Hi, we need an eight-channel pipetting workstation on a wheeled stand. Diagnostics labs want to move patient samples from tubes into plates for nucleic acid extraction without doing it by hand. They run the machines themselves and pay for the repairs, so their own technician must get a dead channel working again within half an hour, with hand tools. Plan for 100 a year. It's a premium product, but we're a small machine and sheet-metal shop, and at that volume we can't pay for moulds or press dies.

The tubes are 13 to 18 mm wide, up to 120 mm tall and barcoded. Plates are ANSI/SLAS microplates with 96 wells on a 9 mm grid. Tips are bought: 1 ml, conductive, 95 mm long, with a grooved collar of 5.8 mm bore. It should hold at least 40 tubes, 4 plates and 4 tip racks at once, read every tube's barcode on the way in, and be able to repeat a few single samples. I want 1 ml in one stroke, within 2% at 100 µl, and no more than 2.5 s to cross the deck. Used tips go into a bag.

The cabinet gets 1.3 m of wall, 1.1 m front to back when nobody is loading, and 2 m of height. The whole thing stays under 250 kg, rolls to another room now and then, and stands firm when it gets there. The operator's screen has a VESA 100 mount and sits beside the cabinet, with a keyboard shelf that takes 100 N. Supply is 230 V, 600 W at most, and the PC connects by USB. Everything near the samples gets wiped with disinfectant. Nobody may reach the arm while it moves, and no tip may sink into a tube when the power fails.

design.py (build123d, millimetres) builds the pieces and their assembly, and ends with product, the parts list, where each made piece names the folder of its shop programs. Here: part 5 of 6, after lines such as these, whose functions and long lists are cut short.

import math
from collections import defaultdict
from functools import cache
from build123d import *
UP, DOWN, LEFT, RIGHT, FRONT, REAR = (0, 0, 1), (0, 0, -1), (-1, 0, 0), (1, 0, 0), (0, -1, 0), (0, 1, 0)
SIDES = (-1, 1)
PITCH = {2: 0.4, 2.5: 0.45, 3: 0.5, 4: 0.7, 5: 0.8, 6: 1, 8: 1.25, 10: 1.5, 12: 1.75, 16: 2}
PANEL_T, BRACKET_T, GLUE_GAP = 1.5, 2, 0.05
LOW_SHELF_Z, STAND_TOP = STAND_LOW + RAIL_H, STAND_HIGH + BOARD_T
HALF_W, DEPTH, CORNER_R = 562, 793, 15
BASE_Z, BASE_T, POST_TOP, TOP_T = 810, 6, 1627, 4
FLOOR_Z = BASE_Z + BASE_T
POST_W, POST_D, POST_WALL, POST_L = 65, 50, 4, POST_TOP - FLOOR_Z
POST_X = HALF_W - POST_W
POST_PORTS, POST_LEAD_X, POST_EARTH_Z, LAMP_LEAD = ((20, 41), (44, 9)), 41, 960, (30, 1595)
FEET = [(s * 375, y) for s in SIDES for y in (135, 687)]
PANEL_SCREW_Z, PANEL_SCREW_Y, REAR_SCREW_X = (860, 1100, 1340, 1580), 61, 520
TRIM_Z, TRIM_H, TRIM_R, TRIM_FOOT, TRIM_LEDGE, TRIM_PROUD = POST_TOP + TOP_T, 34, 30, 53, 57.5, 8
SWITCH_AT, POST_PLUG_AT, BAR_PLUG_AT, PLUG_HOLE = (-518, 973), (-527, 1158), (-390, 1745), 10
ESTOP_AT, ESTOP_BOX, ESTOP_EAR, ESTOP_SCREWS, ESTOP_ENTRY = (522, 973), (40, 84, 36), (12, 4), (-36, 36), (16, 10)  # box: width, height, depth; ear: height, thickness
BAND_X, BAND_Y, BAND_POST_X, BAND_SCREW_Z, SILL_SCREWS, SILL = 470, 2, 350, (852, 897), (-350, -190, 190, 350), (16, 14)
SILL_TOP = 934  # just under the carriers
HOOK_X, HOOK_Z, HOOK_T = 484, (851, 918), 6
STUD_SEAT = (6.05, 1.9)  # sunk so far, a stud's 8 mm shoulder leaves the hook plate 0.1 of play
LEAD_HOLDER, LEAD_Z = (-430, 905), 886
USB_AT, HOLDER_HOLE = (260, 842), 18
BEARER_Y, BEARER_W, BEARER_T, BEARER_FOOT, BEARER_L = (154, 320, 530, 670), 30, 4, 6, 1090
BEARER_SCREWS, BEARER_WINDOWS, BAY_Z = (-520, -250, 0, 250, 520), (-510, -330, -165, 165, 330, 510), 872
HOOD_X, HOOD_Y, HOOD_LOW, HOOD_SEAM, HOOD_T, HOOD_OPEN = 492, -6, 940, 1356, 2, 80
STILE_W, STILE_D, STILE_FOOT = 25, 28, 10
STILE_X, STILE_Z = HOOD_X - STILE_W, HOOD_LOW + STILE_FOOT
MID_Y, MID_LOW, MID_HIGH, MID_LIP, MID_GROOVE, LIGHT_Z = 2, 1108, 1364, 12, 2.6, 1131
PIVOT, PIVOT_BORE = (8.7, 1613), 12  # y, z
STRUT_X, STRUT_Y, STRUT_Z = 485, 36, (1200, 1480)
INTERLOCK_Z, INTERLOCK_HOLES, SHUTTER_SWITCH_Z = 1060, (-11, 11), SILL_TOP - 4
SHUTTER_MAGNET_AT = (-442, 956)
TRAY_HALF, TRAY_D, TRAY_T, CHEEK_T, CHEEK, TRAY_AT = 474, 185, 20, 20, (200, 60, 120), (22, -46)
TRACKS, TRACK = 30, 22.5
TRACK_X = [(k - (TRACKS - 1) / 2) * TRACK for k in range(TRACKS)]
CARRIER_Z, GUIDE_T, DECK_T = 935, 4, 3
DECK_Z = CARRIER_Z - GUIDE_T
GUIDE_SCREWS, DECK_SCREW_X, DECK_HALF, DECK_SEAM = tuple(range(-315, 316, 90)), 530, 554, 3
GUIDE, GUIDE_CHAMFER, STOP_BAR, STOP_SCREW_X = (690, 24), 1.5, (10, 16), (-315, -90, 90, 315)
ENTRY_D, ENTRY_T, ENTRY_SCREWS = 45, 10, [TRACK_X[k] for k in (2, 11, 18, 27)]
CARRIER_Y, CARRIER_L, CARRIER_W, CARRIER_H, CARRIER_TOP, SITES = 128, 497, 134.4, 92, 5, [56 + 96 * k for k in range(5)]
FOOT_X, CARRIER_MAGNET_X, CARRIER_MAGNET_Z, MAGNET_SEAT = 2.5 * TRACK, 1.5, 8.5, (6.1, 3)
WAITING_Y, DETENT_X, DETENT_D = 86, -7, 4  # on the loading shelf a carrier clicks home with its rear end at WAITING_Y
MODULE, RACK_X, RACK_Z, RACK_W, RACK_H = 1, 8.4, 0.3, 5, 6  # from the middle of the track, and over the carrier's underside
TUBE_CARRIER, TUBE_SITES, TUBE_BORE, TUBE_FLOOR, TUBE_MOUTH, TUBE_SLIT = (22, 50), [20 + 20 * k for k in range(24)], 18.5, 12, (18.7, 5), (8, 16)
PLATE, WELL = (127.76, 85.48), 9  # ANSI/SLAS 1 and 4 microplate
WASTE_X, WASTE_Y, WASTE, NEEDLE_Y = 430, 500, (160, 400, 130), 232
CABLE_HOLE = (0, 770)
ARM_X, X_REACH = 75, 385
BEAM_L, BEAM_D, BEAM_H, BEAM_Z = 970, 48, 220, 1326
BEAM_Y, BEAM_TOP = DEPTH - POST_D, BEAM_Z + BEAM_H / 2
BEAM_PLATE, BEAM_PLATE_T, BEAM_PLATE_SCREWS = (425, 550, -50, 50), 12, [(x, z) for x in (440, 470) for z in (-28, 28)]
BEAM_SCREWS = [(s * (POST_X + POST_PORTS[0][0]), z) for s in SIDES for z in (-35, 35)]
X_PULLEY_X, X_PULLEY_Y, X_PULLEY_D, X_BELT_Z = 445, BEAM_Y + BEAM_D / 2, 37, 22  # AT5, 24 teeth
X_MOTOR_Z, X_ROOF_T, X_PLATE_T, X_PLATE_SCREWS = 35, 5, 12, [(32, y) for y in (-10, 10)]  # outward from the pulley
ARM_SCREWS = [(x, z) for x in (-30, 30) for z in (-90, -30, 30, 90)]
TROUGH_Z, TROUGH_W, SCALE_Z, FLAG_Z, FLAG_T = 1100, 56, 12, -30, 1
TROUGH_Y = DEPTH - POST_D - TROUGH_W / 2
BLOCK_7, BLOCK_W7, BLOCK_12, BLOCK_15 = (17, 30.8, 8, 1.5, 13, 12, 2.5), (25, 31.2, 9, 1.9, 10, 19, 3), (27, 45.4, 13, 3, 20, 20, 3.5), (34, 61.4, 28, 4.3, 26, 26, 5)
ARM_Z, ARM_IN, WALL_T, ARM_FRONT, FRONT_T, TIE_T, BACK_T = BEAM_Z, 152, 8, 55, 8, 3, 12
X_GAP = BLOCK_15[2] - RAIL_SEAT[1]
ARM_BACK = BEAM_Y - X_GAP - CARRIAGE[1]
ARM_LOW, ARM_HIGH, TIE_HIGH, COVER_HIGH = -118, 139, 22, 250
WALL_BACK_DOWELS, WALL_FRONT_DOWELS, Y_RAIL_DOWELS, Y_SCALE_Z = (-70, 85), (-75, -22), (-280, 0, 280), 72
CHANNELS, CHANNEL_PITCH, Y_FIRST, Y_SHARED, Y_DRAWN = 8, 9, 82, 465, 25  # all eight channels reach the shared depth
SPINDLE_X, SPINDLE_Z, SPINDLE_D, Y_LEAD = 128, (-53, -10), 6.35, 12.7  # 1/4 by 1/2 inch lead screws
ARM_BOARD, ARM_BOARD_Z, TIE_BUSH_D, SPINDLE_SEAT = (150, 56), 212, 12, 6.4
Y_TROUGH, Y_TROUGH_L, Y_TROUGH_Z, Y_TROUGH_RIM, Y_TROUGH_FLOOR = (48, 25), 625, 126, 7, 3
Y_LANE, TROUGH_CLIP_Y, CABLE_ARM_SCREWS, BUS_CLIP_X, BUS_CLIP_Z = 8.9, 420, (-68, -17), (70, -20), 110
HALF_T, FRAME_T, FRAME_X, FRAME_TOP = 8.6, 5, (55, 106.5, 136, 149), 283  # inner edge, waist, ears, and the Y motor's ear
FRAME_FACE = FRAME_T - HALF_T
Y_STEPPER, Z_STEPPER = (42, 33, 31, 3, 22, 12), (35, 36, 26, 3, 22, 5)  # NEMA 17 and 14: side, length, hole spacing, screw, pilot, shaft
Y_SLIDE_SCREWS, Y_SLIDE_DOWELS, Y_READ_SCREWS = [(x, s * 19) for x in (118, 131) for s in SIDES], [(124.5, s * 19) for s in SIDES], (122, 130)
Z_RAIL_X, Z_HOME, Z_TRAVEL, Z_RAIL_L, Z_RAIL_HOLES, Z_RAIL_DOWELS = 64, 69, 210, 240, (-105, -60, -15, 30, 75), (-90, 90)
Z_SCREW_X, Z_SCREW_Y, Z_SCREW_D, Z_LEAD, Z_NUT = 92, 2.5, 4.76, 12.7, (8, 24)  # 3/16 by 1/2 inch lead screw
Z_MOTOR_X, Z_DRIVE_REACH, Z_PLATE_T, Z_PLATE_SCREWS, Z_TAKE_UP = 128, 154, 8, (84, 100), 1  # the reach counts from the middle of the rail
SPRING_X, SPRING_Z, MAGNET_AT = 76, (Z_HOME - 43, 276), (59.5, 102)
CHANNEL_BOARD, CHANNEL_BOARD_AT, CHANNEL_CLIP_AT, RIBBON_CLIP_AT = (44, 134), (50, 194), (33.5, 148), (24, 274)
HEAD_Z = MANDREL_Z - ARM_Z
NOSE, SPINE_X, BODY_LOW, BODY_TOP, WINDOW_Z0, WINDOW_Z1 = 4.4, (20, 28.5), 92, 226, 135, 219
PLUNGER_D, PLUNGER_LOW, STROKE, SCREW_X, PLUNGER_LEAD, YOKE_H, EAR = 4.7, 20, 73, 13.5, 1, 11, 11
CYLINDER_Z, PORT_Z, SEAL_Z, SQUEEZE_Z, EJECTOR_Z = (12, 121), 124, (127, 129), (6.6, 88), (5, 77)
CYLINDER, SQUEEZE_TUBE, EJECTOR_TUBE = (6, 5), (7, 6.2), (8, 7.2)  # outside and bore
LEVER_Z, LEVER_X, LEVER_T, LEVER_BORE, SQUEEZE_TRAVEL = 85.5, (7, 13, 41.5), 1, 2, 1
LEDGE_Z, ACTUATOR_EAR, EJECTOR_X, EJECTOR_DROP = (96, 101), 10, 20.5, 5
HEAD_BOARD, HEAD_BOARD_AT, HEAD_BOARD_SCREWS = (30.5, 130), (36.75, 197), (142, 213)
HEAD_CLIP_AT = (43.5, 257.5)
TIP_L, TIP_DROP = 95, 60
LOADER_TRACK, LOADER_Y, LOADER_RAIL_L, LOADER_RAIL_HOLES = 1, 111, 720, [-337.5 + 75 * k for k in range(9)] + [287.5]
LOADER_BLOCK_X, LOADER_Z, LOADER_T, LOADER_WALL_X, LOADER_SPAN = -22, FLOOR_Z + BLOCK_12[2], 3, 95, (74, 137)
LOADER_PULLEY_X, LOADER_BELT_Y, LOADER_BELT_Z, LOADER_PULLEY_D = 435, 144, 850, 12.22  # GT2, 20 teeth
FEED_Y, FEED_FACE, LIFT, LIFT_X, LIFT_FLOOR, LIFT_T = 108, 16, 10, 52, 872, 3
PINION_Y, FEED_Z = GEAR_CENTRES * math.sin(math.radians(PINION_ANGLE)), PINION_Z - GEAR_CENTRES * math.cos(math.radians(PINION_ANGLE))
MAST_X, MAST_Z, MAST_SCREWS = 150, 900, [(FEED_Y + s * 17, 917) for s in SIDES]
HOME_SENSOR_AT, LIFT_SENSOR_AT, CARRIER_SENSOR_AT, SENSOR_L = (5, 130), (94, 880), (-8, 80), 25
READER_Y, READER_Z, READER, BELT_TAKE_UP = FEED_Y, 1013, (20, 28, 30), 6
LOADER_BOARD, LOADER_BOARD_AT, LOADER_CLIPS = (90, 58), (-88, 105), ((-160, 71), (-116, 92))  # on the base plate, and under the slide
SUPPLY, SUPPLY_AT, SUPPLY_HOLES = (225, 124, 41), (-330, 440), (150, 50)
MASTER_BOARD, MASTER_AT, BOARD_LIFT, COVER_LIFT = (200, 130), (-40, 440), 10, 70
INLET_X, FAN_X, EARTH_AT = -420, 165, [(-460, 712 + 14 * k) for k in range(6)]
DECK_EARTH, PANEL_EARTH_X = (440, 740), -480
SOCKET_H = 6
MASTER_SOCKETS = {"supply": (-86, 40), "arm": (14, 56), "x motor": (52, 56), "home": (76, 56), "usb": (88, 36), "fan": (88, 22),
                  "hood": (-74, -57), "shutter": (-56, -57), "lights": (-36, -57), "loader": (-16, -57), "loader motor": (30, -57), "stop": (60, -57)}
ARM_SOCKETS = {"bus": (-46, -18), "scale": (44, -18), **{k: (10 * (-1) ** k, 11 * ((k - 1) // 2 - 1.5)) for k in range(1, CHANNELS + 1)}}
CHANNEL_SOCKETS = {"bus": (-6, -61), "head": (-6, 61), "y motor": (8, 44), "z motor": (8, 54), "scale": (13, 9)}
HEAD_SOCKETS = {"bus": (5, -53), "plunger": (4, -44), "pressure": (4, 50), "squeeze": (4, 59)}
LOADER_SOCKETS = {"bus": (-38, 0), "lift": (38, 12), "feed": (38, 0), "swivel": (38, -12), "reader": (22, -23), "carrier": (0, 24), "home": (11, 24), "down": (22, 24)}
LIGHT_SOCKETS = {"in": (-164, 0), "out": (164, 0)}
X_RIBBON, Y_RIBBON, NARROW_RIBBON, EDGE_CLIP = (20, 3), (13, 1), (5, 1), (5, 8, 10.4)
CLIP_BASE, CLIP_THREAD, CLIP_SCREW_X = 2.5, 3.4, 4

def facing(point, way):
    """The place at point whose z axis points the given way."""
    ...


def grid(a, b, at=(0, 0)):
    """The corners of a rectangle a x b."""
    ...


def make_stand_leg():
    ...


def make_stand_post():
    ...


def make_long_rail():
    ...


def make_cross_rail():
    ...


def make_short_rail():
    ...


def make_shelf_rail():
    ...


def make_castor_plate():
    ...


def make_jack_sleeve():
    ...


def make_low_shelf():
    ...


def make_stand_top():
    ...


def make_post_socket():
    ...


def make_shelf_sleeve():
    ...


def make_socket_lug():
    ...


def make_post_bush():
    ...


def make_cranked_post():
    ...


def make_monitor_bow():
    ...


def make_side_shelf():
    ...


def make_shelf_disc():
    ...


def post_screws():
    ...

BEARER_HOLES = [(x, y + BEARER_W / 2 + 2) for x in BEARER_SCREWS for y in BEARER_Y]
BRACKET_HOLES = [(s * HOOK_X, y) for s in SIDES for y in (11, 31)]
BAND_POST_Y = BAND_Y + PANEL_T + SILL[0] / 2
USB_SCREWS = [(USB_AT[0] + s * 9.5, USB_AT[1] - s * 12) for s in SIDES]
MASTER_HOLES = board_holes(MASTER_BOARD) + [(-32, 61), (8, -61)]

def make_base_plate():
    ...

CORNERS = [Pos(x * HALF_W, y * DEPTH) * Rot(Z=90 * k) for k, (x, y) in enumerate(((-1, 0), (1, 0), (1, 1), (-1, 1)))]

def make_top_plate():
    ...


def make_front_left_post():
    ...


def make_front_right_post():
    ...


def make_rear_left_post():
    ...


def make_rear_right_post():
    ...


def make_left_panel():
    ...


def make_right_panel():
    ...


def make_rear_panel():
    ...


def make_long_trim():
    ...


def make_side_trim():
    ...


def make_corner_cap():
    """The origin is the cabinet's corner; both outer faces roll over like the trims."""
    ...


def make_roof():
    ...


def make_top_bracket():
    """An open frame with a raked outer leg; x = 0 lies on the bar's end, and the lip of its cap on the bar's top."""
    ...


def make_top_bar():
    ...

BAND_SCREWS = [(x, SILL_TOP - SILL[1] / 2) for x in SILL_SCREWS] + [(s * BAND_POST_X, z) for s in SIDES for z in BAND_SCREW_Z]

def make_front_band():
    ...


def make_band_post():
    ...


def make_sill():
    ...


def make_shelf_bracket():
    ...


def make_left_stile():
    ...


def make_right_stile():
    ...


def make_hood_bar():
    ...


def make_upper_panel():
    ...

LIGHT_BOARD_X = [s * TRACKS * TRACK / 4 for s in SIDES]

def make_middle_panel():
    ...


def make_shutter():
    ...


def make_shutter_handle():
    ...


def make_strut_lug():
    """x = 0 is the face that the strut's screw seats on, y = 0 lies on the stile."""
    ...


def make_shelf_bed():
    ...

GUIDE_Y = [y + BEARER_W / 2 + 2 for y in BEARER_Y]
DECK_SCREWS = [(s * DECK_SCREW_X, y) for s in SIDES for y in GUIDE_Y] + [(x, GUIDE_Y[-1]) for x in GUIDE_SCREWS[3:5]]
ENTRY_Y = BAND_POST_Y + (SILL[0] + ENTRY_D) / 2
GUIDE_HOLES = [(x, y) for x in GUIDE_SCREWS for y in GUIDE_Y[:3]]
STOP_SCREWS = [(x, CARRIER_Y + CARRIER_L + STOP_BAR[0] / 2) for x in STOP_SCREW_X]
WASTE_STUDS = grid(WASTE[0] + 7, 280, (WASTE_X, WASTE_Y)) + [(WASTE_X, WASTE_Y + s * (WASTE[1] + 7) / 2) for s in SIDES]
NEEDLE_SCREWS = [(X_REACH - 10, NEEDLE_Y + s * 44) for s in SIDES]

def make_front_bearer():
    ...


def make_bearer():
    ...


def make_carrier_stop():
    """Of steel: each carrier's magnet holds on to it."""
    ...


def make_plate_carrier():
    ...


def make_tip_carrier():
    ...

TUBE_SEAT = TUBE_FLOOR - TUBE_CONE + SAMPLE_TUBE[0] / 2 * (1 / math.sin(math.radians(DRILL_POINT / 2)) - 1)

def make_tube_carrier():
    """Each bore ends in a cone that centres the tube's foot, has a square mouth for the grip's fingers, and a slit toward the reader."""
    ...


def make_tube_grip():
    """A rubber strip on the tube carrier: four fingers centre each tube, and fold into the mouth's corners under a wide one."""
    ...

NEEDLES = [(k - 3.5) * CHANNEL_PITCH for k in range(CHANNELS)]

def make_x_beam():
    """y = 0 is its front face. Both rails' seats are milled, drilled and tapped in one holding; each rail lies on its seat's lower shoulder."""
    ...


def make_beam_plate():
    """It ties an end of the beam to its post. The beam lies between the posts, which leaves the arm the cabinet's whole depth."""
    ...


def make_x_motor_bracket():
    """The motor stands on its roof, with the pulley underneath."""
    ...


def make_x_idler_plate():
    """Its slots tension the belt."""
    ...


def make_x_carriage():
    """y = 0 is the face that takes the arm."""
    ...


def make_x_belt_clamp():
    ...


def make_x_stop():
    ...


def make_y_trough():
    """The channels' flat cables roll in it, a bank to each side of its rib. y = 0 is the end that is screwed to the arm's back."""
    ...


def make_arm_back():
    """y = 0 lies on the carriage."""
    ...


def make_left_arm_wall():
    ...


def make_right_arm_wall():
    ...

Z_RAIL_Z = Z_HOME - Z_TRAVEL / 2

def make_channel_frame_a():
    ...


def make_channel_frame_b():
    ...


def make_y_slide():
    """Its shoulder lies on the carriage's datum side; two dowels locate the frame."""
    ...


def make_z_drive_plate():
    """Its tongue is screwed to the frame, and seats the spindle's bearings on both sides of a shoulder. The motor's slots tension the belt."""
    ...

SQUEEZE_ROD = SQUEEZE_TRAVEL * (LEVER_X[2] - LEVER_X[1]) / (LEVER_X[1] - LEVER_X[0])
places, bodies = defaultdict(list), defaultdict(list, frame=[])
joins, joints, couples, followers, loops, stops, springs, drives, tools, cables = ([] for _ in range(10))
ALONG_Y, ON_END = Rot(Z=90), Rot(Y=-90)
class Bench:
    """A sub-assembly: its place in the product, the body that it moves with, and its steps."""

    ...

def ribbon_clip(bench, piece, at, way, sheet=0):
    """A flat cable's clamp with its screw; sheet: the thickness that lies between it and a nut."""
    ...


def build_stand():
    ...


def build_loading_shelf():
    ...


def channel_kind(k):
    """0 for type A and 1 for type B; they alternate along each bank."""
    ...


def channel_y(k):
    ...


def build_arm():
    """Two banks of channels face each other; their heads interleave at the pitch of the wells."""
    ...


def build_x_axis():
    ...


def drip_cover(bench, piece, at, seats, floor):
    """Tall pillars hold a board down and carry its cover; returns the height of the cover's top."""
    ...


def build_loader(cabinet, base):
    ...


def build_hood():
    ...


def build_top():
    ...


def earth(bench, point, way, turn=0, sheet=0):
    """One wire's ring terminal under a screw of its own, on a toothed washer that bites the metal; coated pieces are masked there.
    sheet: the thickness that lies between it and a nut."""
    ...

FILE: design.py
def build_cabinet():
    cabinet = Bench()
    base = cabinet.put("Base plate", Pos(Z=BASE_Z))
    cabinet.put("Front bearer", Pos(0, BEARER_Y[0], FLOOR_Z))
    cabinet.put("Bearer", [Pos(0, y, FLOOR_Z) for y in BEARER_Y[1:]])
    bonds = BEARER_HOLES[:len(BEARER_Y)]  # a toothed washer earths each bearer
    cabinet.put("Bond washer", [facing((x, y, BASE_Z), DOWN) for x, y in bonds], DOWN, 10)
    cabinet.screws("Cap", 5, 12, DOWN, *[(x, y, BASE_Z - 0.6 * ((x, y) in bonds)) for x, y in BEARER_HOLES])
    feet = []
    for x, y in FEET:
        foot = Bench()
        feet.append(foot.put("Cabinet foot", Pos(x, y, STAND_TOP)))
        foot.put("Nut M10", facing((x, y, BASE_Z), DOWN), UP, 30)
        cabinet.take(foot, f"cabinet foot {len(feet)}", DOWN, 30)
    build_loader(cabinet, base)
    cabinet.put("Power supply", Pos(*SUPPLY_AT, FLOOR_Z), UP, 130)
    cabinet.screws("Cap", 4, 10, DOWN, *[(x, y, BASE_Z) for x, y in grid(*SUPPLY_HOLES, SUPPLY_AT)])
    seats = [(MASTER_AT[0] + x, MASTER_AT[1] + y) for x, y in MASTER_HOLES]
    cabinet.put("Board pillar", [Pos(x, y, FLOOR_Z) for x, y in seats], UP, 10)
    cabinet.put("Master board", Pos(*MASTER_AT, FLOOR_Z + BOARD_LIFT), UP, 120)
    drip_cover(cabinet, "Master cover", MASTER_AT, seats, FLOOR_Z)
    for point in EARTH_AT:
        earth(cabinet, (*point, FLOOR_Z), UP)
    posts = {(s, y): cabinet.put(f"{end} {side} post", Pos(s * POST_X, y, FLOOR_Z)) for s, side in zip(SIDES, ("left", "right")) for y, end in ((0, "Front"), (DEPTH, "Rear"))}
    cabinet.screws("Cap", 6, 20, DOWN, *[(x, y, BASE_Z) for x, y in post_screws()])
    switch, _ = cabinet.unit(FRONT, 40, *[(piece, Pos(SWITCH_AT[0], 0, SWITCH_AT[1])) for piece in ("Mains switch", "Switch rocker")])
    joins.append([switch, posts[-1, 0], "snap"])
    cabinet.put("Post plug", facing((POST_PLUG_AT[0], 0, POST_PLUG_AT[1]), REAR), FRONT, 10, snap=posts[-1, 0])
    earth(cabinet, (-POST_X - POST_LEAD_X, POST_D, POST_EARTH_Z), REAR, 90)
    cabinet.put("Post grommet", facing((-POST_X - POST_LEAD_X, POST_D, BAY_Z), FRONT), REAR, 10, snap=posts[-1, 0])
    cabinet.put("Lamp grommet", facing((-POST_X, *LAMP_LEAD), LEFT), RIGHT, 10, snap=posts[-1, 0])
    x, z = ESTOP_AT
    cabinet.put("Post grommet", facing((POST_X + POST_LEAD_X, POST_D, BAY_Z), FRONT), REAR, 10, snap=posts[1, 0])
    cabinet.put("Stop grommet", facing((x, 0, z), REAR), FRONT, 10, snap=posts[1, 0])
    cabinet.unit(FRONT, 40, ("Emergency stop", Pos(x, 0, z)), ("Emergency button", facing((x, -ESTOP_BOX[2], z), FRONT)))
    cabinet.screws("Button", 4, 8, FRONT, *[(x, -ESTOP_EAR[1], z + h) for h in ESTOP_SCREWS])
    cabinet.put("Interlock switch", facing((-POST_X, 36, INTERLOCK_Z), RIGHT) * ALONG_Y, RIGHT, 20)
    cabinet.screws("Button", 3, 12, RIGHT, *[(8 - POST_X, 36, INTERLOCK_Z + z) for z in INTERLOCK_HOLES])
    brackets = cabinet.put("Shelf bracket", [Pos(s * HOOK_X, 0, FLOOR_Z) for s in SIDES])
    cabinet.put("Band post", [Pos(s * BAND_POST_X, BAND_POST_Y, FLOOR_Z) for s in SIDES])
    cabinet.screws("Cap", 5, 16, DOWN, *[(x, y, BASE_Z) for x, y in BRACKET_HOLES + [(s * BAND_POST_X, BAND_POST_Y) for s in SIDES]])
    cabinet.put("Shoulder screw 6x8", [facing((s * HOOK_X, STUD_SEAT[1], z), FRONT) for s in SIDES for z in HOOK_Z], FRONT, 14)
    rests = [cabinet.put("Buffer", facing((s * (HOOK_X - 1), HOOD_Y + STILE_D + 3, 965), REAR), FRONT, 10, glue=bracket) for s, bracket in zip(SIDES, brackets)]
    ledge, (x, y) = Bench(), (SHUTTER_MAGNET_AT[0], BAND_POST_Y + SILL[0] / 2)
    sill = ledge.put("Sill", Pos(0, BAND_POST_Y, SILL_TOP - SILL[1]))
    ledge.put("Interlock switch", facing((x, y, SHUTTER_SWITCH_Z), REAR), REAR, 20)
    ledge.screws("Button", 3, 12, REAR, *[(x + hole, y + 8, SHUTTER_SWITCH_Z) for hole in INTERLOCK_HOLES])
    ledge.put("Entry ledge", Pos(0, ENTRY_Y, DECK_Z), REAR)
    ledge.screws("Countersunk", 4, 25, FRONT, *[(x, y - SILL[0], DECK_Z - ENTRY_T / 2) for x in ENTRY_SCREWS])
    ledge.put("Entry guide", Pos(0, ENTRY_Y, DECK_Z))
    ledge.screws("Countersunk", 3, 12, UP, *[(x, ENTRY_Y, CARRIER_Z) for x in GUIDE_SCREWS])
    cabinet.take(ledge, "sill")
    cabinet.screws("Cap", 4, 16, UP, *[(s * BAND_POST_X + i * 9, BAND_POST_Y, SILL_TOP - 5) for s in SIDES for i in SIDES])
    band = cabinet.put("Front band", Pos(0, BAND_Y, FLOOR_Z), FRONT)
    cabinet.screws("Button", 4, 8, FRONT, *[(x, BAND_Y, z) for x, z in BAND_SCREWS])
    parked = facing((LEAD_HOLDER[0], BAND_Y, LEAD_HOLDER[1]), REAR)
    holder = cabinet.put("Plug holder", parked, FRONT, 10, snap=band)

    deck = DECK_Z - DECK_T
    left = cabinet.put("Left deck", Pos(Z=deck), UP, 40)
    cabinet.put("Deck seal", Pos(Z=deck), RIGHT, 10, glue=left)
    right = cabinet.put("Right deck", Pos(Z=deck), UP, 40)
    cabinet.screws("Button", 4, 8, UP, *[(x, y, DECK_Z) for x, y in DECK_SCREWS[:8]])
    cabinet.screws("Button", 3, 8, UP, *[(x, y, DECK_Z) for x, y in DECK_SCREWS[8:]])
    guides = cabinet.put("Track guide", [Pos(0, y, DECK_Z) for y in GUIDE_Y[:3]])
    cabinet.screws("Countersunk", 3, 12, UP, *[(x, y, CARRIER_Z) for x, y in GUIDE_HOLES])
    cabinet.put("Carrier stop", Pos(0, STOP_SCREWS[0][1], DECK_Z))
    cabinet.screws("Countersunk", 3, 20, UP, *[(x, y, DECK_Z + STOP_BAR[1]) for x, y in STOP_SCREWS])
    cabinet.put("Board spacer", [Pos(x, y, DECK_Z) for x, y in WASTE_STUDS], UP, 10)
    cabinet.screws("Cap", 3, 8, UP, *[(x, y, DECK_Z + 4) for x, y in WASTE_STUDS])
    box = cabinet.put("Waste box", Pos(WASTE_X, WASTE_Y, DECK_Z), rests=right)
    cabinet.put("Waste bag", Pos(WASTE_X, WASTE_Y, DECK_Z), UP, WASTE[2] + 10, rests=box)
    rack = cabinet.put("Needle block", Pos(NEEDLE_SCREWS[0][0], NEEDLE_Y, DECK_Z))
    cabinet.screws("Cap", 3, 25, UP, *[(x, y, DECK_Z + 21) for x, y in NEEDLE_SCREWS])
    cabinet.put("Teaching needle", [Pos(NEEDLE_SCREWS[0][0], NEEDLE_Y + y, DECK_Z + 40) for y in NEEDLES], UP, 20, rests=rack)
    for s in SIDES:
        earth(cabinet, (s * DECK_EARTH[0], DECK_EARTH[1], DECK_Z), UP, 90 + 90 * s, DECK_T)
    duct = Bench()
    trough = duct.put("Cable trough", Pos(0, DEPTH - POST_D, TROUGH_Z))
    duct.put("Trough grommet", Pos(0, TROUGH_Y, TROUGH_Z), DOWN, 10, snap=trough)
    ribbon_clip(duct, "Bus clip", Pos(BUS_CLIP_X[0], TROUGH_Y, TROUGH_Z + PANEL_T), UP, PANEL_T)
    cabinet.take(duct, "cable trough", [(0, -30, 0), (0, 0, 560)])
    cabinet.screws("Button", 4, 6, FRONT, *[(s * (POST_X + x), DEPTH - POST_D - PANEL_T, TROUGH_Z + 30) for s in SIDES for x in (34, 50)])
    cabinet.take(build_x_axis(), "X axis", [(0, -100, 0), (0, 0, 420)])
    cabinet.put("Cap screw M8x25", [facing((x, BEAM_Y - BEAM_PLATE_T, BEAM_Z + z), FRONT) for x, z in BEAM_SCREWS], [(0, -120, 0), (0, 0, 400)])
    arm, heads = build_arm()
    cabinet.take(arm, "arm", FRONT, 750)
    cabinet.put("Cap screw M6x25", [facing((ARM_X + x, ARM_BACK - BACK_T, BEAM_Z + z), FRONT) for x, z in ARM_SCREWS], [(0, -60, 0), (0, 0, 400)], body="x")

    hood, stiles = build_hood()
    cabinet.take(hood, "hood", FRONT, 80)
    for s in SIDES:
        inward = (-s, 0, 0)
        cabinet.put("Pivot spacer", facing((s * POST_X, *PIVOT), inward), UP, 30)
        cabinet.put("Shoulder screw 8x30", facing((s * POST_X, *PIVOT), inward), inward, 45)
        cabinet.put("Strut spacer", facing((s * POST_X, STRUT_Y, STRUT_Z[0]), inward), REAR, 30)
        cabinet.put("Shoulder screw 6x16", facing((s * POST_X, STRUT_Y, STRUT_Z[0]), inward), inward, 30)
    stops.append({"joint": "hood", "at": 0, "between": [stiles[1], rests[1]]})

    top, plate = build_top()
    cabinet.take(top, "top")
    cabinet.screws("Cap", 6, 16, UP, *[(x, y, TRIM_Z) for x, y in post_screws()])
    cabinet.put("Corner cap", [corner * Pos(Z=TRIM_Z) for corner in CORNERS], snap=plate)
    for s, piece in zip(SIDES, ("Left panel", "Right panel")):
        side = Bench()
        side.put(piece, Pos(s * (HALF_W - 2), DEPTH / 2, FLOOR_Z + POST_L / 2) * Rot(Z=90 + 90 * s))
        x, bond = HALF_W - 2 + PANEL_T, (PANEL_SCREW_Y, PANEL_SCREW_Z[0])  # a toothed washer earths the panel
        if s < 0:
            port = Pos(-x, *USB_AT) * ALONG_Y
            socket = side.put("USB socket", port, LEFT)
            side.screws("Button", 3, 8, LEFT, *[(-x - 2, y, z) for y, z in USB_SCREWS])
            side.put("Nut M3", [facing((PANEL_T - x, y, z), RIGHT) for y, z in USB_SCREWS], RIGHT, 30)
        cabinet.take(side, piece.lower(), (s, 0, 0))
        cabinet.put("Lock washer", facing((s * x, *bond), (s, 0, 0)), (s, 0, 0), 10)
        cabinet.screws("Button", 4, 6, (s, 0, 0), *[(s * (x + 0.5 * ((y, z) == bond)), y, z) for y in (PANEL_SCREW_Y, DEPTH - PANEL_SCREW_Y) for z in PANEL_SCREW_Z])
    cabinet.put("USB plug B", port * Pos(0, 2, 0), LEFT, 15, press=socket)
    cabinet.put("USB plug A", parked * Pos(Z=-10), FRONT, 40, press=holder)
    rear, face = Bench(Pos(0, DEPTH, BAY_Z)), PANEL_T
    rear.put("Rear panel", Pos(Z=FLOOR_Z - BAY_Z))
    rear.put("Mains inlet", Pos(INLET_X, face, 0), REAR)
    rear.screws("Button", 3, 8, REAR, *[(INLET_X + s * 20, face + 3, 0) for s in SIDES])
    rear.put("Nut M3", [facing((INLET_X + s * 20, 0, 0), FRONT) for s in SIDES], FRONT, 30)
    earth(rear, (PANEL_EARTH_X, 0, 0), FRONT, -90, face)
    rear.put("Fan", facing((FAN_X, 0, 0), FRONT), FRONT)
    rear.screws("Button", 4, 12, REAR, *[(x, face, z) for x, z in grid(71.5, 71.5, (FAN_X, 0))])
    cabinet.take(rear, "rear panel", REAR)
    cabinet.screws("Button", 4, 6, REAR, *[(s * REAR_SCREW_X, DEPTH + PANEL_T, z) for s in SIDES for z in PANEL_SCREW_Z])
    return cabinet, feet, sill, guides, heads


def load_deck(sill, guides, heads):
    """Carriers with their labware, their detents, and a tip on each channel; they go in before the hood."""
    deck = Bench()
    for piece, x in (("Tube carrier", TRACK_X[LOADER_TRACK]), ("Tube carrier", TRACK_X[LOADER_TRACK + 2]), ("Plate carrier", TRACK_X[13] + TRACK / 2), ("Tip carrier", TRACK_X[25] + TRACK / 2)):
        bench, foot = Bench(Pos(x, CARRIER_Y, CARRIER_Z)), FOOT_X * (piece != "Tube carrier")
        carrier = bench.put(piece, Pos(), rests=guides)
        bench.put("Carrier rack", Pos(foot + RACK_X, 0, RACK_Z), DOWN, 10, glue=carrier)
        bench.put("Carrier magnet", facing((foot + CARRIER_MAGNET_X, CARRIER_L, CARRIER_MAGNET_Z), FRONT), REAR, 10, glue=carrier)
        if piece == "Tip carrier":
            bench.put("Tip rack", Pos(0, SITES[2], CARRIER_H), UP, 90, rests=carrier)
        deck.take(bench, carrier.lower(), FRONT, 600)
        if piece == "Tube carrier":
            deck.put("Tube grip", bench.at * Pos(Z=TUBE_CARRIER[1]), UP, 10, glue=carrier)
            deck.put("Sample tube", [Pos(x, CARRIER_Y + y, CARRIER_Z + TUBE_SEAT) for y in TUBE_SITES[4:12]], UP, 50, rests=carrier)
        elif piece == "Plate carrier":
            deck.put("Microplate", [Pos(x, CARRIER_Y + y, CARRIER_Z + CARRIER_H - 2) for y in SITES[1:3]], UP, 10, rests=carrier)
    deck.put("Ball plunger", [Pos(x + DETENT_X, BAND_POST_Y, SILL_TOP) for x in TRACK_X], UP, 10, press=sill)  # their sprung balls give under a carrier
    for k, (head, ring) in heads.items():
        tip = Bench(head.at, f"tip {k}")
        copy = tip.put("Tip", Pos(), [(0, 0, -12), (20, 0, 0), (0, -400, 0)])
        head.joint(tip.body, "slide", (0, 0, 0), DOWN, range=[0, TIP_DROP], comes_out=True, holds_by=[ring, copy], after={f"squeeze {k}": -SQUEEZE_ROD})
        followers.append({"joint": f"ejector {k}", "between": [f"Ejector sleeve-{len(tools) + 1}", copy], "toward": -1})
        tools.append({"on": f"Stop disc-{len(tools) + 1}", "at": head.point(0, 0, EJECTOR_Z[0] - TIP_L), "payload_kg": 0.002})
        deck.steps += tip.steps
    return deck


def build_product():
    stand, board = build_stand()
    cabinet, feet, sill, guides, heads = build_cabinet()
    hood_step = next(k for k, step in enumerate(cabinet.steps) if step.get("group") == "hood")
    cabinet.steps[hood_step:hood_step] = load_deck(sill, guides, heads).steps
    stand.take(cabinet, "instrument", [(0, 0, 20), (-1200, 0, 0)])
    joins.extend([foot, board, "rests"] for foot in feet)
    stand.take(build_loading_shelf(), "loading shelf", FRONT)
    stand.joint("loading shelf", "slide", (*TRAY_AT, CHEEK[1]), FRONT, range=[0, 200], loose=True)  # in use it hooks onto the four studs of the brackets
    wire_bay()
    wire_loader()
    wire_arm(heads)
    return stand.steps



# Each cable has all the cores of its socket; the flat ones are drawn by their thickness
PLUG = 1.6 + SOCKET_H
EARTH = "#6a9a2a rubber"


def windows(x, way, *bearers, lift=0):
    """Points in the windows of the bearers, which count from the front."""
    return [(x, BEARER_Y[k] + 2, BAY_Z + lift + 14 * (k == 0), way) for k in bearers]


def master(socket):
    x, y = MASTER_SOCKETS[socket]
    return MASTER_AT[0] + x, MASTER_AT[1] + y, FLOOR_Z + BOARD_LIFT + PLUG, UP


def wire_bay():
    bay, (left, near_left, mid_left, mid_right) = Bench(), BEARER_WINDOWS[:4]
    inlet, terminals, high = DEPTH + PANEL_T - 50, SUPPLY_AT[0] - SUPPLY[0] / 2 + 8, BAY_Z + 32
    port, notch, (switch_x, switch_z) = -POST_X - POST_LEAD_X, CABLE_HOLE[1], SWITCH_AT
    terminal = lambda y, way: (terminals, SUPPLY_AT[1] + y, FLOOR_Z + 22, way)
    bay.cable(6, (INLET_X - 5, inlet, BAY_Z + 6, FRONT), (left + 45, 718, BAY_Z + 6, LEFT), *windows(left - 12, FRONT, 3, 2, 1, 0), (port - 3.2, POST_D, BAY_Z, FRONT),
              (port - 3.2, 27, BAY_Z + 25, UP), (port - 3.2, 35, switch_z - 35, UP), (switch_x - 8, 28, switch_z - 5, UP))
    bay.cable(6, (switch_x + 8, 26, switch_z - 5, DOWN), (port + 3.2, 27, BAY_Z + 25, DOWN), (port + 3.2, POST_D, BAY_Z, REAR), *windows(left - 4, REAR, 0, 1),
              (left + 40, SUPPLY_AT[1] - 38, BAY_Z, RIGHT), terminal(-38, DOWN))
    to_post, to_supply, *to_decks, from_inlet, to_panel = [(x + 15, y, FLOOR_Z + 2) for x, y in EARTH_AT]
    bay.cable(3, (INLET_X, inlet, BAY_Z - 8, FRONT), (INLET_X + 8, 728, BAY_Z - 24, DOWN), (INLET_X + 12, 750, FLOOR_Z + 12, REAR), (*from_inlet, LEFT), finish=EARTH)
    bay.cable(3, (*to_supply, RIGHT), (INLET_X - 6, 722, FLOOR_Z + 20, UP), (left + 30, 700, BAY_Z - 20, LEFT), *windows(left, FRONT, 3, 2, lift=-15), (left + 40, SUPPLY_AT[1] - 22, BAY_Z - 8, RIGHT), terminal(-22, DOWN), finish=EARTH)
    for s, tag in zip(SIDES, to_decks):
        bay.cable(3, (*tag, RIGHT), (-150, tag[1], FLOOR_Z + 4, RIGHT), (s * 14, notch + 12, DECK_Z - 20, UP), (s * 40, notch + 12, DECK_Z + 14, (s, 0, 0)),
                  (s * 200, DECK_EARTH[1] + 10, DECK_Z + 2, (s, 0, 0)), (s * (DECK_EARTH[0] - 15), DECK_EARTH[1], DECK_Z + 2, (s, 0, 0)), finish=EARTH)
    bay.cable(3, (*to_panel, RIGHT), (INLET_X - 12, DEPTH - 8, FLOOR_Z + 14, UP), (PANEL_EARTH_X + 20, DEPTH - 6, BAY_Z - 30, LEFT), (PANEL_EARTH_X, DEPTH - 2, BAY_Z - 15, UP), finish=EARTH)
    bay.cable(3, (*to_post, RIGHT), (INLET_X - 10, 710, FLOOR_Z + 16, UP), (left + 34, 708, BAY_Z - 24, LEFT), *windows(left - 10, FRONT, 3, 2, 1, 0, lift=-14), (port + 6, POST_D + 22, BAY_Z + 20, UP),
              (port, POST_D + 2, POST_EARTH_Z - 15, UP), finish=EARTH)
    bay.cable(7, terminal(25, UP), (terminals + 40, SUPPLY_AT[1] + 38, BAY_Z + 12, RIGHT), (-170, SUPPLY_AT[1] + 38, BAY_Z + 12, RIGHT), (*master("supply")[:3], DOWN))
    wall, gap, under = 2 - HALF_W - PANEL_T, -(BEAM_L / 2 + POST_X) / 2, BEAM_Z - BEAM_H / 2 - 16
    bay.cable(4, master("usb"), (40, 420, BAY_Z + 10, FRONT), (0, 358, BAY_Z + 16, LEFT), (mid_left + 30, 358, BAY_Z + 16, LEFT), *windows(mid_left - 6, FRONT, 1, lift=12),
              (-260, USB_AT[0] + 20, USB_AT[1] + 8, LEFT), (wall + 24, *USB_AT, LEFT))
    # The X motor's and the fork sensor's leads rise between the beam's end and the post; the sensor's goes on inside the beam.
    bay.cable(8, master("x motor"), (-25, 512, BAY_Z + 10, LEFT), (mid_left + 25, 512, BAY_Z + 10, LEFT), *windows(mid_left, REAR, 2, 3, lift=10), (-70, notch - 10, BAY_Z, RIGHT), (-10, notch - 10, DECK_Z, UP), (-10, notch - 10, 1130, UP),
              (-80, notch - 10, under, LEFT), (gap + 45, notch - 10, under - 30, LEFT), (gap, notch - 10, under + 15, UP), (gap, notch - 10, BEAM_TOP + X_MOTOR_Z + 10, UP), (gap, X_PULLEY_Y, BEAM_TOP + X_MOTOR_Z + 112, UP),
              (-X_PULLEY_X - 18, X_PULLEY_Y, BEAM_TOP + X_MOTOR_Z + 140, RIGHT))
    bay.cable(3, master("home"), (10, 508, BAY_Z, LEFT), (mid_left + 50, 508, BAY_Z, LEFT), *windows(mid_left + 12, REAR, 2, 3), (-60, notch + 8, BAY_Z, RIGHT), (0, notch + 8, DECK_Z, UP), (0, notch + 8, 1130, UP),
              (-80, notch + 8, under, LEFT), (gap + 30, notch + 8, under - 15, LEFT), (gap, notch + 8, under + 15, UP), (gap, notch + 8, BEAM_Z + FLAG_Z - 10, UP), (gap + 16, notch + 8, BEAM_Z + FLAG_Z + 6, RIGHT),
              (-X_REACH - 22, notch + 5, BEAM_Z + FLAG_Z, RIGHT), (-X_REACH, BEAM_Y + 10, BEAM_Z + FLAG_Z, FRONT))
    bay.cable(3, master("fan"), (mid_right - 45, 500, BAY_Z - 10, RIGHT), *windows(mid_right + 8, REAR, 2, 3, lift=-10), (FAN_X + 38, DEPTH - 25, BAY_Z - 20, REAR))
    bay.cable(4, master("loader motor"), (-40, 362, BAY_Z - 10, LEFT), (-100, 362, BAY_Z - 10, LEFT), *windows(mid_left + 10, FRONT, 1, lift=-10), (-330, 245, FLOOR_Z + 14, LEFT),
              (-LOADER_PULLEY_X, BEARER_Y[0] + BEARER_T + 40, LOADER_BELT_Z - 14, FRONT))

    def to_left_window(socket, lift):
        return master(socket), (-150, 368, BAY_Z + lift, LEFT), (near_left + 40, 368, BAY_Z + lift, LEFT), *windows(near_left, FRONT, 1, lift=lift), (-430, 245, BAY_Z + lift, LEFT), *windows(left + 8, FRONT, 0, lift=lift)

    (usb_y, usb_z), (in_x, in_z) = USB_AT, LEAD_HOLDER
    bay.cable(5, (wall - 30, usb_y, usb_z, LEFT), (wall - 52, usb_y - 26, usb_z, FRONT), (wall - 22, 61, LEAD_Z - 6, FRONT), (wall - 10, 14, LEAD_Z - 10, FRONT), (wall + 30, -12, LEAD_Z - 4, RIGHT),
              (-HOOK_X, -8, LEAD_Z, RIGHT), (in_x - 20, -26, in_z - 6, RIGHT), (in_x, BAND_Y - 10, in_z, REAR))
    end = (SHUTTER_MAGNET_AT[0] + 18, BAND_POST_Y + SILL[0] / 2 + 4, SHUTTER_SWITCH_Z)
    bay.cable(4, *to_left_window("shutter", 12), (left + 14, 100, high, FRONT), (end[0] - 36, 56, high + 10, RIGHT), (end[0], 54, end[2] - 8, RIGHT), (end[0] + 16, 39, end[2] - 3, FRONT), (*end, LEFT))
    bay.cable(4, *to_left_window("hood", -4), (-POST_X + 4, 72, 930, UP), (-POST_X + 6, 56, 1000, UP), (4 - POST_X, 36, INTERLOCK_Z - 18, UP))
    (near_right, right), (stop_x, stop_z) = BEARER_WINDOWS[4:], ESTOP_AT
    bay.cable(4, master("stop"), (50, 362, BAY_Z - 10, RIGHT), (near_right - 40, 368, BAY_Z, RIGHT), *windows(near_right, FRONT, 1), (430, 245, BAY_Z, RIGHT), *windows(right - 8, FRONT, 0),
              (-port, POST_D + 14, BAY_Z, FRONT), (-port, POST_D - 6, BAY_Z, FRONT), (-port - 6, 28, BAY_Z + 30, UP), (stop_x + 8, 26, stop_z - 25, UP), (stop_x, 8, stop_z, FRONT), (stop_x, -ESTOP_ENTRY[1], stop_z, FRONT))
    lamp, (lead_y, lead_z) = (LIGHT_BOARD_X[0] + LIGHT_SOCKETS["in"][0] - 2, MID_Y + HOOD_T + 2.4, LIGHT_Z), LAMP_LEAD
    bay.cable(3, *to_left_window("lights", 4), (port, POST_D + 14, BAY_Z + 5, FRONT), (port, POST_D - 6, BAY_Z + 5, FRONT), (port - 12, 32, high, UP), (port - 12, lead_y, switch_z + 40, UP), (-POST_X - 24, lead_y - 4, lead_z - 40, UP),
              (-POST_X - 8, lead_y, lead_z, RIGHT), (-POST_X + 26, lead_y, lead_z, RIGHT), (18 - STILE_X, 12, lead_z - 15, DOWN, "hood"), (12 - STILE_X, 10, 1340, DOWN, "hood"), (12 - STILE_X, 9, LIGHT_Z + 20, DOWN, "hood"),
              (-400, *lamp[1:], RIGHT, "hood"), (*lamp, RIGHT, "hood"))
    Bench(body="hood").cable(2, *[(s * (LIGHT_BOARD_X[1] - LIGHT_SOCKETS["out"][0]), *lamp[1:], RIGHT) for s in SIDES])

    # The loader's flat cable stands on edge between two clips, and rolls in a loop in front of the rail.
    x0, ((fixed, near), (moving, far)), low = TRACK_X[LOADER_TRACK], LOADER_CLIPS, FLOOR_Z + 6.5
    x, y = (a + b for a, b in zip(LOADER_BOARD_AT, LOADER_SOCKETS["bus"]))
    bend = moving + (x0 + TRACK_X[-1]) / 2 + 10
    bay.cable(NARROW_RIBBON[1], *to_left_window("loader", -10), (-486, near + 51, FLOOR_Z + 26, DOWN), (-474, near + 27, low, (0.7, -0.7, 0)), (-445, near, low, RIGHT), (fixed, near, low, RIGHT), (bend, near, low, RIGHT, "loader"),
              (bend + (far - near) / 2, (near + far) / 2, low, REAR, "loader"), (bend, far, low, LEFT, "loader"), (x0 + moving, far, low, LEFT, "loader"), (x0 + x - 18, far + 5, LOADER_Z + 8, UP, "loader"),
              (x0 + x - 9, y - 2, LOADER_Z + 32, RIGHT, "loader"), (x0 + x, y, LOADER_Z + LOADER_T + BOARD_LIFT + PLUG, DOWN, "loader"), finish="grey rubber")

    # The arm's flat cable rises into the trough and rolls there between two clamps; it lies flat on the arm's back, and passes its window to a side-entry plug.
    lift = CLIP_BASE + X_RIBBON[1] / 2 + 0.1
    face, x, low, high = ARM_BACK - BACK_T, ARM_X + ARM_SOCKETS["bus"][0], TROUGH_Z + PANEL_T + lift, ARM_Z + ARM_LOW - BRACKET_T - lift
    bend = BUS_CLIP_X[0] + 10 + (X_REACH + ARM_X) / 2
    bay.cable(X_RIBBON[1], master("arm"), (10, 486, BAY_Z + 10, RIGHT), (mid_right - 50, 490, BAY_Z + 10, RIGHT), *windows(mid_right - 6, REAR, 2, 3, lift=8), (70, notch - 10, BAY_Z, LEFT), (10, notch - 10, DECK_Z, UP),
              (-4, TROUGH_Y, TROUGH_Z - 10, UP), (20, TROUGH_Y, TROUGH_Z + 16, RIGHT), (BUS_CLIP_X[0] - 8, TROUGH_Y, low, RIGHT), (bend, TROUGH_Y, low, RIGHT),
              (bend + (high - low) / 2, TROUGH_Y, (high + low) / 2, UP, "x"), (bend, TROUGH_Y, high, LEFT, "x"), (ARM_X + BUS_CLIP_X[1] - 6, TROUGH_Y, high, LEFT, "x"), (x, TROUGH_Y - 16, high - 4, FRONT, "x"),
              (x, face - lift, high + 7, UP, "x"), (x, face - lift, ARM_Z + Y_TROUGH_Z + 28, UP, "x"), (x, face + 7, ARM_Z + Y_TROUGH_Z + 40, REAR, "x"),
              (x, ARM_BACK + BOARD_LIFT - 4.4, ARM_Z + Y_TROUGH_Z + 51, UP, "x"), (x, ARM_BACK + BOARD_LIFT - 4.4, ARM_Z + ARM_BOARD_Z + ARM_SOCKETS["bus"][1], UP, "x"), finish="grey rubber")


def wire_loader():
    slide, wall, near = Bench(Pos(TRACK_X[LOADER_TRACK], 0, 0), "loader"), LOADER_WALL_X, LOADER_SPAN[0]
    socket = lambda name: (*[a + b for a, b in zip(LOADER_BOARD_AT, LOADER_SOCKETS[name])], LOADER_Z + LOADER_T + BOARD_LIFT + PLUG, UP)
    slide.cable(2.5, socket("lift"), (-30, FEED_Y + 4, 862, RIGHT), (LIFT_X - 12.5, FEED_Y, 852, RIGHT))
    slide.cable(2.5, socket("feed"), (-25, near + 18, 864, RIGHT), (LIFT_X, near + 5, 862, RIGHT), (LIFT_X + 20, near + 3, 880, UP), (LIFT_X + 20, FEED_Y - Z_STEPPER[0] / 2, FEED_Z, REAR, "lift"))
    slide.cable(2.5, socket("swivel"), (-25, near + 12, 860, RIGHT), (wall, near - 3, 858, RIGHT), (MAST_X + 10, near + 18, 885, UP), (MAST_X + 22, READER_Y, 950, UP), (MAST_X + 22, READER_Y, READER_Z - 10, UP))
    slide.cable(2.5, socket("reader"), (-52, near + 12, 866, RIGHT), (wall, near - 3, 866, RIGHT), (MAST_X - 30, near + 4, 900, UP), (MAST_X - 24, READER_Y - 8, 935, UP), (MAST_X - 24, READER_Y - 6, READER_Z - 40, UP),
                (MAST_X - 24, READER_Y, READER_Z - 14, UP, "reader"))
    slide.cable(2, socket("carrier"), (-60, near + 24, 880, RIGHT), (*CARRIER_SENSOR_AT, CARRIER_Z - 1.2 - SENSOR_L, UP))
    slide.cable(2, socket("home"), (-55, near + 49, 868, RIGHT), (-10, near + 54, 862, RIGHT), (*HOME_SENSOR_AT, LOADER_Z - 8 + SENSOR_L, DOWN))
    back = wall - BLOCK_7[2] + 1 + SENSOR_L
    slide.cable(2, socket("down"), (-45, near + 40, 872, RIGHT), (10, near + 2, 868, RIGHT), (wall, near - 3, 872, RIGHT), (back + 10, near + 8, 878, REAR), (back, *LIFT_SENSOR_AT, LEFT))

def wire_arm(heads):
    arm, board = Bench(Pos(ARM_X, 0, ARM_Z), "x"), ARM_BACK + BOARD_LIFT - SOCKET_H
    x, z = ARM_SOCKETS["scale"]
    gap, plate = BEAM_Y - X_GAP + 6, ARM_BACK - BACK_T
    arm.cable(3, (18, gap, SCALE_Z, RIGHT), (30, gap, SCALE_Z + 14, UP), (30, gap, BEAM_H / 2 - 10, UP), (x, gap, 135, UP), (x, ARM_BACK, ARM_BOARD_Z + z - 26, FRONT),
              (x, board - 15, ARM_BOARD_Z + z - 13, UP), (x, board, ARM_BOARD_Z + z, REAR))
    for k, (head, _) in heads.items():
        channel, face = Bench(head.at * Pos(Z=-HEAD_Z), f"y {k}"), FRAME_FACE + PLUG
        socket = lambda name: (CHANNEL_BOARD_AT[0] + CHANNEL_SOCKETS[name][0], face, CHANNEL_BOARD_AT[1] - CHANNEL_SOCKETS[name][1])
        plug = lambda name: (HEAD_BOARD_AT[0] + HEAD_SOCKETS[name][0], PLUG - NOSE - 1.6, HEAD_BOARD_AT[1] - HEAD_SOCKETS[name][1])
        x, z = ARM_SOCKETS[k]
        # A bank's four flat cables roll in one lane of the trough, loop within loop; the rearmost channel's is the innermost.
        local = lambda *point: [a - b for a, b in zip(channel.point(*point), (ARM_X, 0, ARM_Z))]
        side, layer, (clip_x, clip_z), flat_y = math.copysign(1, x), (CHANNELS - k) // 2, RIBBON_CLIP_AT, FRAME_FACE + CLIP_BASE + 0.6
        lane, bend, inward = side * Y_LANE, channel_y(k) - Y_DRAWN / 2 - 16, (-side, 0, 0)
        low, high = Y_TROUGH_Z + Y_TROUGH_FLOOR + CLIP_BASE + 0.6 + layer * Y_RIBBON[1], clip_z - 24 - 2 * layer
        moving = [(*local(*socket("bus")), UP), (*local(clip_x + 8, flat_y, clip_z), inward), (*local(clip_x - 6, flat_y, clip_z), inward), (*local(Y_LANE, flat_y, clip_z - 10), DOWN),
                  (lane, channel_y(k) - 16, high, FRONT), (lane, bend, high, FRONT), (lane, bend - (high - low) / 2, (high + low) / 2, DOWN), (lane, bend, low, REAR)]
        arm.cable(Y_RIBBON[1], *[(*point, channel.body) for point in moving], (lane, TROUGH_CLIP_Y, low, REAR), (lane, plate - 20, low, REAR), (lane, plate - 4, low + 16, UP), (lane, plate - 4, ARM_BOARD_Z + z - 16, UP),
                  (x, board, ARM_BOARD_Z + z, REAR), finish="grey rubber")
        # Three leads pass side by side over the spring and the Z spindle, and run down the frame's waist.
        kind, waist, over = channel_kind(k), FRAME_X[1], HALF_T - 2
        start = lambda name, n: ((*socket(name), RIGHT), (SPRING_X + 2.2 * n, over, 128, DOWN), (SPRING_X + 2.2 * n, over, 112, DOWN), (Z_SCREW_X - 5, over, 102 + 2.2 * n, RIGHT), (Z_SCREW_X + 2, over, 102 + 2.2 * n, RIGHT))
        down = lambda n, *heights: [(waist - 3.8 + 2.2 * n, 0, h, DOWN) for h in heights]
        foot = Z_RAIL_Z + SIDES[kind] * (Z_DRIVE_REACH - Z_STEPPER[1] + 6)
        channel.cable(2, *start("z motor", -1), *([] if kind else down(-1, 90, foot + 10)), (Z_MOTOR_X - Z_STEPPER[0] / 2, over if kind else 0, foot, RIGHT))
        channel.cable(2, *start("y motor", 0), *down(0, 90, SPINDLE_Z[kind] + 14), (SPINDLE_X - Y_STEPPER[0] / 2, over, SPINDLE_Z[kind], (0.7, 0, -0.7)))
        channel.cable(2, *start("scale", 1), *down(1, 90), (Y_READ_SCREWS[0] - 4, -1, Y_SCALE_Z, RIGHT))
        # The head's flat cable stands in a loop over the channel's board, between two clips, and rolls down with the head.
        (near, foot), (far, grip), top, y = CHANNEL_CLIP_AT, HEAD_CLIP_AT, plug("bus"), 6.3
        crown = foot + 15 + Z_TRAVEL / 2
        channel.cable(NARROW_RIBBON[1], (*socket("head"), LEFT), (near, y, foot - 5, UP), (near, y, crown - 10, UP), (near + 10, y, crown, RIGHT), (near + 20, y, crown - 10, DOWN), (near + 20, y, HEAD_Z + grip + 30, DOWN, head.body),
                      (far, y, HEAD_Z + grip + 4, DOWN, head.body), (far, y, HEAD_Z + grip - 4, DOWN, head.body), (top[0], top[1], HEAD_Z + top[2], FRONT, head.body), finish="grey rubber")
        head.cable(2.5, (*plug("plunger"), LEFT), (28, 2, BODY_TOP + 28, UP), (SCREW_X + 8, 0, BODY_TOP + 46, LEFT))
        head.cable(2.5, (*plug("squeeze"), DOWN), (LEVER_X[2], 0, LEDGE_Z[1] + 18, DOWN))
        head.cable(2, (*plug("pressure"), LEFT), (SPINE_X[1] + 2, 2, PORT_Z + 14, DOWN), (SPINE_X[1] + 2, 0, PORT_Z + 3, DOWN))
        # The level lead is spot-welded to the cylinder, which reaches the tip through stem, stop disc and O-ring.
        head.cable(1, (*plug("pressure"), DOWN), (SPINE_X[1] + 5, -2, PORT_Z + 4, DOWN), (SPINE_X[1] - 2, -NOSE - 0.8, PORT_Z - 10, LEFT), (9, -NOSE - 0.8, BODY_LOW + 4, DOWN), (CYLINDER[0] / 2, 0, BODY_LOW - 1.5, LEFT))


def each(joint, value):
    """The same move for all channels; value may be a function of the channel's number."""
    return {f"{joint} {k}": value(k) if callable(value) else value for k in range(1, CHANNELS + 1)}


def show():
    tubes = each("y", lambda k: CARRIER_Y + TUBE_SITES[12 - k] - channel_y(k))
    wells = each("y", CARRIER_Y + SITES[1] - 3.5 * WELL - channel_y(CHANNELS))
    return [
        {"move": {"hood": HOOD_OPEN}, "seconds": 0.9},
        {"move": {"x": TRACK_X[LOADER_TRACK] - ARM_X, **tubes, "loader": 17 * TRACK}, "seconds": 1},
        {"move": {**each("z", -110), "reader": 90}, "seconds": 0.6},
        {"move": {**each("plunger", 55), "lift": LIFT}, "seconds": 0.5},
        {"move": {**each("z", 0), "feed": 720}, "seconds": 0.6},
        {"move": {"x": TRACK_X[13] + TRACK / 2 - 5.5 * WELL - ARM_X, **wells, "lift": 0}, "seconds": 0.8},
        {"move": {**each("z", -48), "reader": 0}, "seconds": 0.4},
        {"move": {**each("plunger", 0), "loader": 0}, "seconds": 0.5},
        {"move": each("z", 0), "seconds": 0.4},
        {"move": {"x": X_REACH - ARM_X, **each("y", WASTE_Y - channel_y(4))}, "seconds": 0.9},
        {"move": each("squeeze", -SQUEEZE_ROD), "seconds": 0.3},
        {"move": each("tip", TIP_DROP), "seconds": 0.3},
    ]


# ---------------------------------------------------------------- materials and bought units

TUBE_STEEL, SHEET_STEEL, STAINLESS, TURNED = "mild steel S235", "steel DC01", "stainless steel 304", "stainless steel 303"
ALU, PROFILE, SHEET_ALU, POM = "aluminium 6061-T6", "aluminium 6063-T6", "aluminium 5052-H32", "acetal (POM)"
RUBBER = "rubber EPDM"
INSULATOR = "PPS-GF40"
WHITE, GREY, BLACK_PLASTIC, TINTED = "#e9ebee paint", "#9a9893 paint", "black plastic", "#16161c clear"
ANODISED, BRIGHT, ZINC = "anodised aluminium", "stainless steel", "zinc steel"
X_MOTOR = "DC servo motor 24 V 70 W 3.5 A with 5:1 planetary head and encoder"
Y_DRIVE = "lead screw 6.35 x 12.7, PTFE-coated, with two non-captive steppers NEMA 17 x 33, 1.4 A, 0.28 N m holding, 0.13 N m at 1200 rpm"
Z_MOTOR = "stepper motor NEMA 14 x 36, 1 A, 0.18 N m holding, 0.12 N m at 600 rpm"
Z_SCREW = "lead screw 4.76 x 12.7, PTFE-coated, with turned journal and preloaded nut"
FEED_MOTOR = "stepper motor NEMA 14 x 36, 0.8 A, 0.18 N m holding, with 5:1 planetary gearhead 32 x 28"
USB_LEAD = "USB lead, A to B, with moulded plugs"
EMERGENCY_STOP = "emergency stop in a slim box 40 wide, latching, released by a turn, two break contacts 24 V"
PLUNGER_DRIVE = "DC motor 16 mm 24 V 0.4 A with encoder, lead screw 4 x 1 and preloaded nut"
SQUEEZE_DRIVE = "linear stepper actuator 15 mm, 12 N, 0.2 A"
LIFT_DRIVE = "linear stepper actuator 25 mm, 50 N, 0.4 A"
STRUT = "gas strut 4/12, 100 N"
TILT_HEAD = "monitor tilt head with torque hinge, VESA 100"
SCREEN = "19 inch monitor 230 V 25 W"


def made(folder, material, finish, **more):
    return {"folder": folder, "material": material, "finish": finish, **more}


def bought(name, finish, grams, **more):
    return {"bought": name, "finish": finish, "grams": grams, **more}


def male(d, start, way, length):
    return {"male": True, "d": d, "pitch": PITCH[d], "from": list(start), "to": list(Vector(start) + Vector(way) * length)}


def female(*thread):
    return {**male(*thread), "male": False}


def face_threads(d, spacing, depth):
    return [female(d, (x, y, 0), DOWN, depth) for x, y in grid(spacing, spacing)]


def carriage_threads(rail, carriage):
    return [female(rail[2], (x, y, carriage[2]), DOWN, carriage[6]) for x, y in grid(*carriage[4:6])]


def fastener(name):
    """The catalogue entry of a screw, nut or dowel, from its name."""
    kind, size = name.split()[0], name.split()[-1]
    if kind == "Shoulder":
        thread, length = {"6": (5, 9.5), "8": (6, 11)}[size[0]]
        return {"bought": f"shoulder screw ISO 7379 {size}", "finish": BRIGHT, "material": STAINLESS, "threads": [male(thread, (0, 0, 0), DOWN, length)]}
    return {"bought": {"Cap": "ISO4762", "Button": "ISO7380", "Countersunk": "ISO10642", "Set": "ISO4026", "Nut": "ISO4032", "Dowel": "ISO2338"}[kind] + " " + size}


if __name__ == "__main__":
    order = build_product()
    assembly = Compound(children=[
        *[at * make_stand_leg() for at in places["Stand leg"]],  # Stand leg
        *[at * make_stand_post() for at in places["Stand post"]],  # Stand post
        *[at * make_long_rail() for at in places["Long rail"]],  # Long rail
        *[at * make_cross_rail() for at in places["Cross rail"]],  # Cross rail
        *[at * make_short_rail() for at in places["Short rail"]],  # Short rail
        *[at * make_shelf_rail() for at in places["Shelf rail"]],  # Shelf rail
        *[at * make_castor_plate() for at in places["Castor plate"]],  # Castor plate
        *[at * make_jack_sleeve() for at in places["Jack sleeve"]],  # Jack sleeve
        *[at * make_post_socket() for at in places["Post socket"]],  # Post socket
        *[at * make_socket_lug() for at in places["Socket lug"]],  # Socket lug
        *[at * make_shelf_sleeve() for at in places["Shelf sleeve"]],  # Shelf sleeve
        *[at * make_shelf_disc() for at in places["Shelf disc"]],  # Shelf disc
        *[at * make_cranked_post() for at in places["Cranked post"]],  # Cranked post
        *[at * make_monitor_bow() for at in places["Monitor bow"]],  # Monitor bow
        *[at * make_low_shelf() for at in places["Low shelf"]],  # Low shelf
        *[at * make_side_shelf() for at in places["Side shelf"]],  # Side shelf
        *[at * make_rear_panel() for at in places["Rear panel"]],  # Rear panel
        *[at * make_stand_top() for at in places["Stand top"]],  # Stand top
        *[at * make_post_bush() for at in places["Post bush"]],  # Post bush
        *[at * make_front_band() for at in places["Front band"]],  # Front band
        *[at * make_top_bracket() for at in places["Top bracket"]],  # Top bracket
        *[at * make_corner_cap() for at in places["Corner cap"]],  # Corner cap
        *[at * make_front_left_post() for at in places["Front left post"]],  # Front left post
        *[at * make_front_right_post() for at in places["Front right post"]],  # Front right post
        *[at * make_rear_left_post() for at in places["Rear left post"]],  # Rear left post
        *[at * make_rear_right_post() for at in places["Rear right post"]],  # Rear right post
        *[at * make_side_trim() for at in places["Side trim"]],  # Side trim
        *[at * make_long_trim() for at in places["Long trim"]],  # Long trim
        *[at * make_left_stile() for at in places["Left stile"]],  # Left stile
        *[at * make_right_stile() for at in places["Right stile"]],  # Right stile
        *[at * make_shutter_handle() for at in places["Shutter handle"]],  # Shutter handle
        *[at * make_left_panel() for at in places["Left panel"]],  # Left panel
        *[at * make_right_panel() for at in places["Right panel"]],  # Right panel
        *[at * make_roof() for at in places["Roof"]],  # Roof
        *[at * make_upper_panel() for at in places["Upper panel"]],  # Upper panel
        *[at * make_middle_panel() for at in places["Middle panel"]],  # Middle panel
        *[at * make_shutter() for at in places["Shutter"]],  # Shutter
        *[at * make_base_plate() for at in places["Base plate"]],  # Base plate
        *[at * make_top_plate() for at in places["Top plate"]],  # Top plate
        *[at * make_shelf_bracket() for at in places["Shelf bracket"]],  # Shelf bracket
        *[at * make_top_bar() for at in places["Top bar"]],  # Top bar
        *[at * make_shelf_bed() for at in places["Shelf bed"]],  # Shelf bed
        *[at * make_front_bearer() for at in places["Front bearer"]],  # Front bearer
        *[at * make_bearer() for at in places["Bearer"]],  # Bearer
        *[at * make_x_beam() for at in places["X beam"]],  # X beam
        *[at * make_y_trough() for at in places["Y trough"]],  # Y trough
        *[at * make_plate_carrier() for at in places["Plate carrier"]],  # Plate carrier
        *[at * make_tip_carrier() for at in places["Tip carrier"]],  # Tip carrier
        *[at * make_tube_carrier() for at in places["Tube carrier"]],  # Tube carrier
        *[at * make_tube_grip() for at in places["Tube grip"]],  # Tube grip
        *[at * make_band_post() for at in places["Band post"]],  # Band post
        *[at * make_sill() for at in places["Sill"]],  # Sill
        *[at * make_hood_bar() for at in places["Hood bar"]],  # Hood bar
        *[at * make_strut_lug() for at in places["Strut lug"]],  # Strut lug
        *[at * make_carrier_stop() for at in places["Carrier stop"]],  # Carrier stop
        *[at * make_beam_plate() for at in places["Beam plate"]],  # Beam plate
        *[at * make_x_motor_bracket() for at in places["X motor bracket"]],  # X motor bracket
        *[at * make_x_idler_plate() for at in places["X idler plate"]],  # X idler plate
        *[at * make_x_carriage() for at in places["X carriage"]],  # X carriage
        *[at * make_x_belt_clamp() for at in places["X belt clamp"]],  # X belt clamp
        *[at * make_x_stop() for at in places["X stop"]],  # X stop
        *[at * make_arm_back() for at in places["Arm back"]],  # Arm back
        *[at * make_left_arm_wall() for at in places["Left arm wall"]],  # Left arm wall
        *[at * make_right_arm_wall() for at in places["Right arm wall"]],  # Right arm wall
        *[at * make_channel_frame_a() for at in places["Channel frame A"]],  # Channel frame A
        *[at * make_channel_frame_b() for at in places["Channel frame B"]],  # Channel frame B
        *[at * make_z_drive_plate() for at in places["Z drive plate"]],  # Z drive plate
        *[at * make_y_slide() for at in places["Y slide"]],  # Y slide
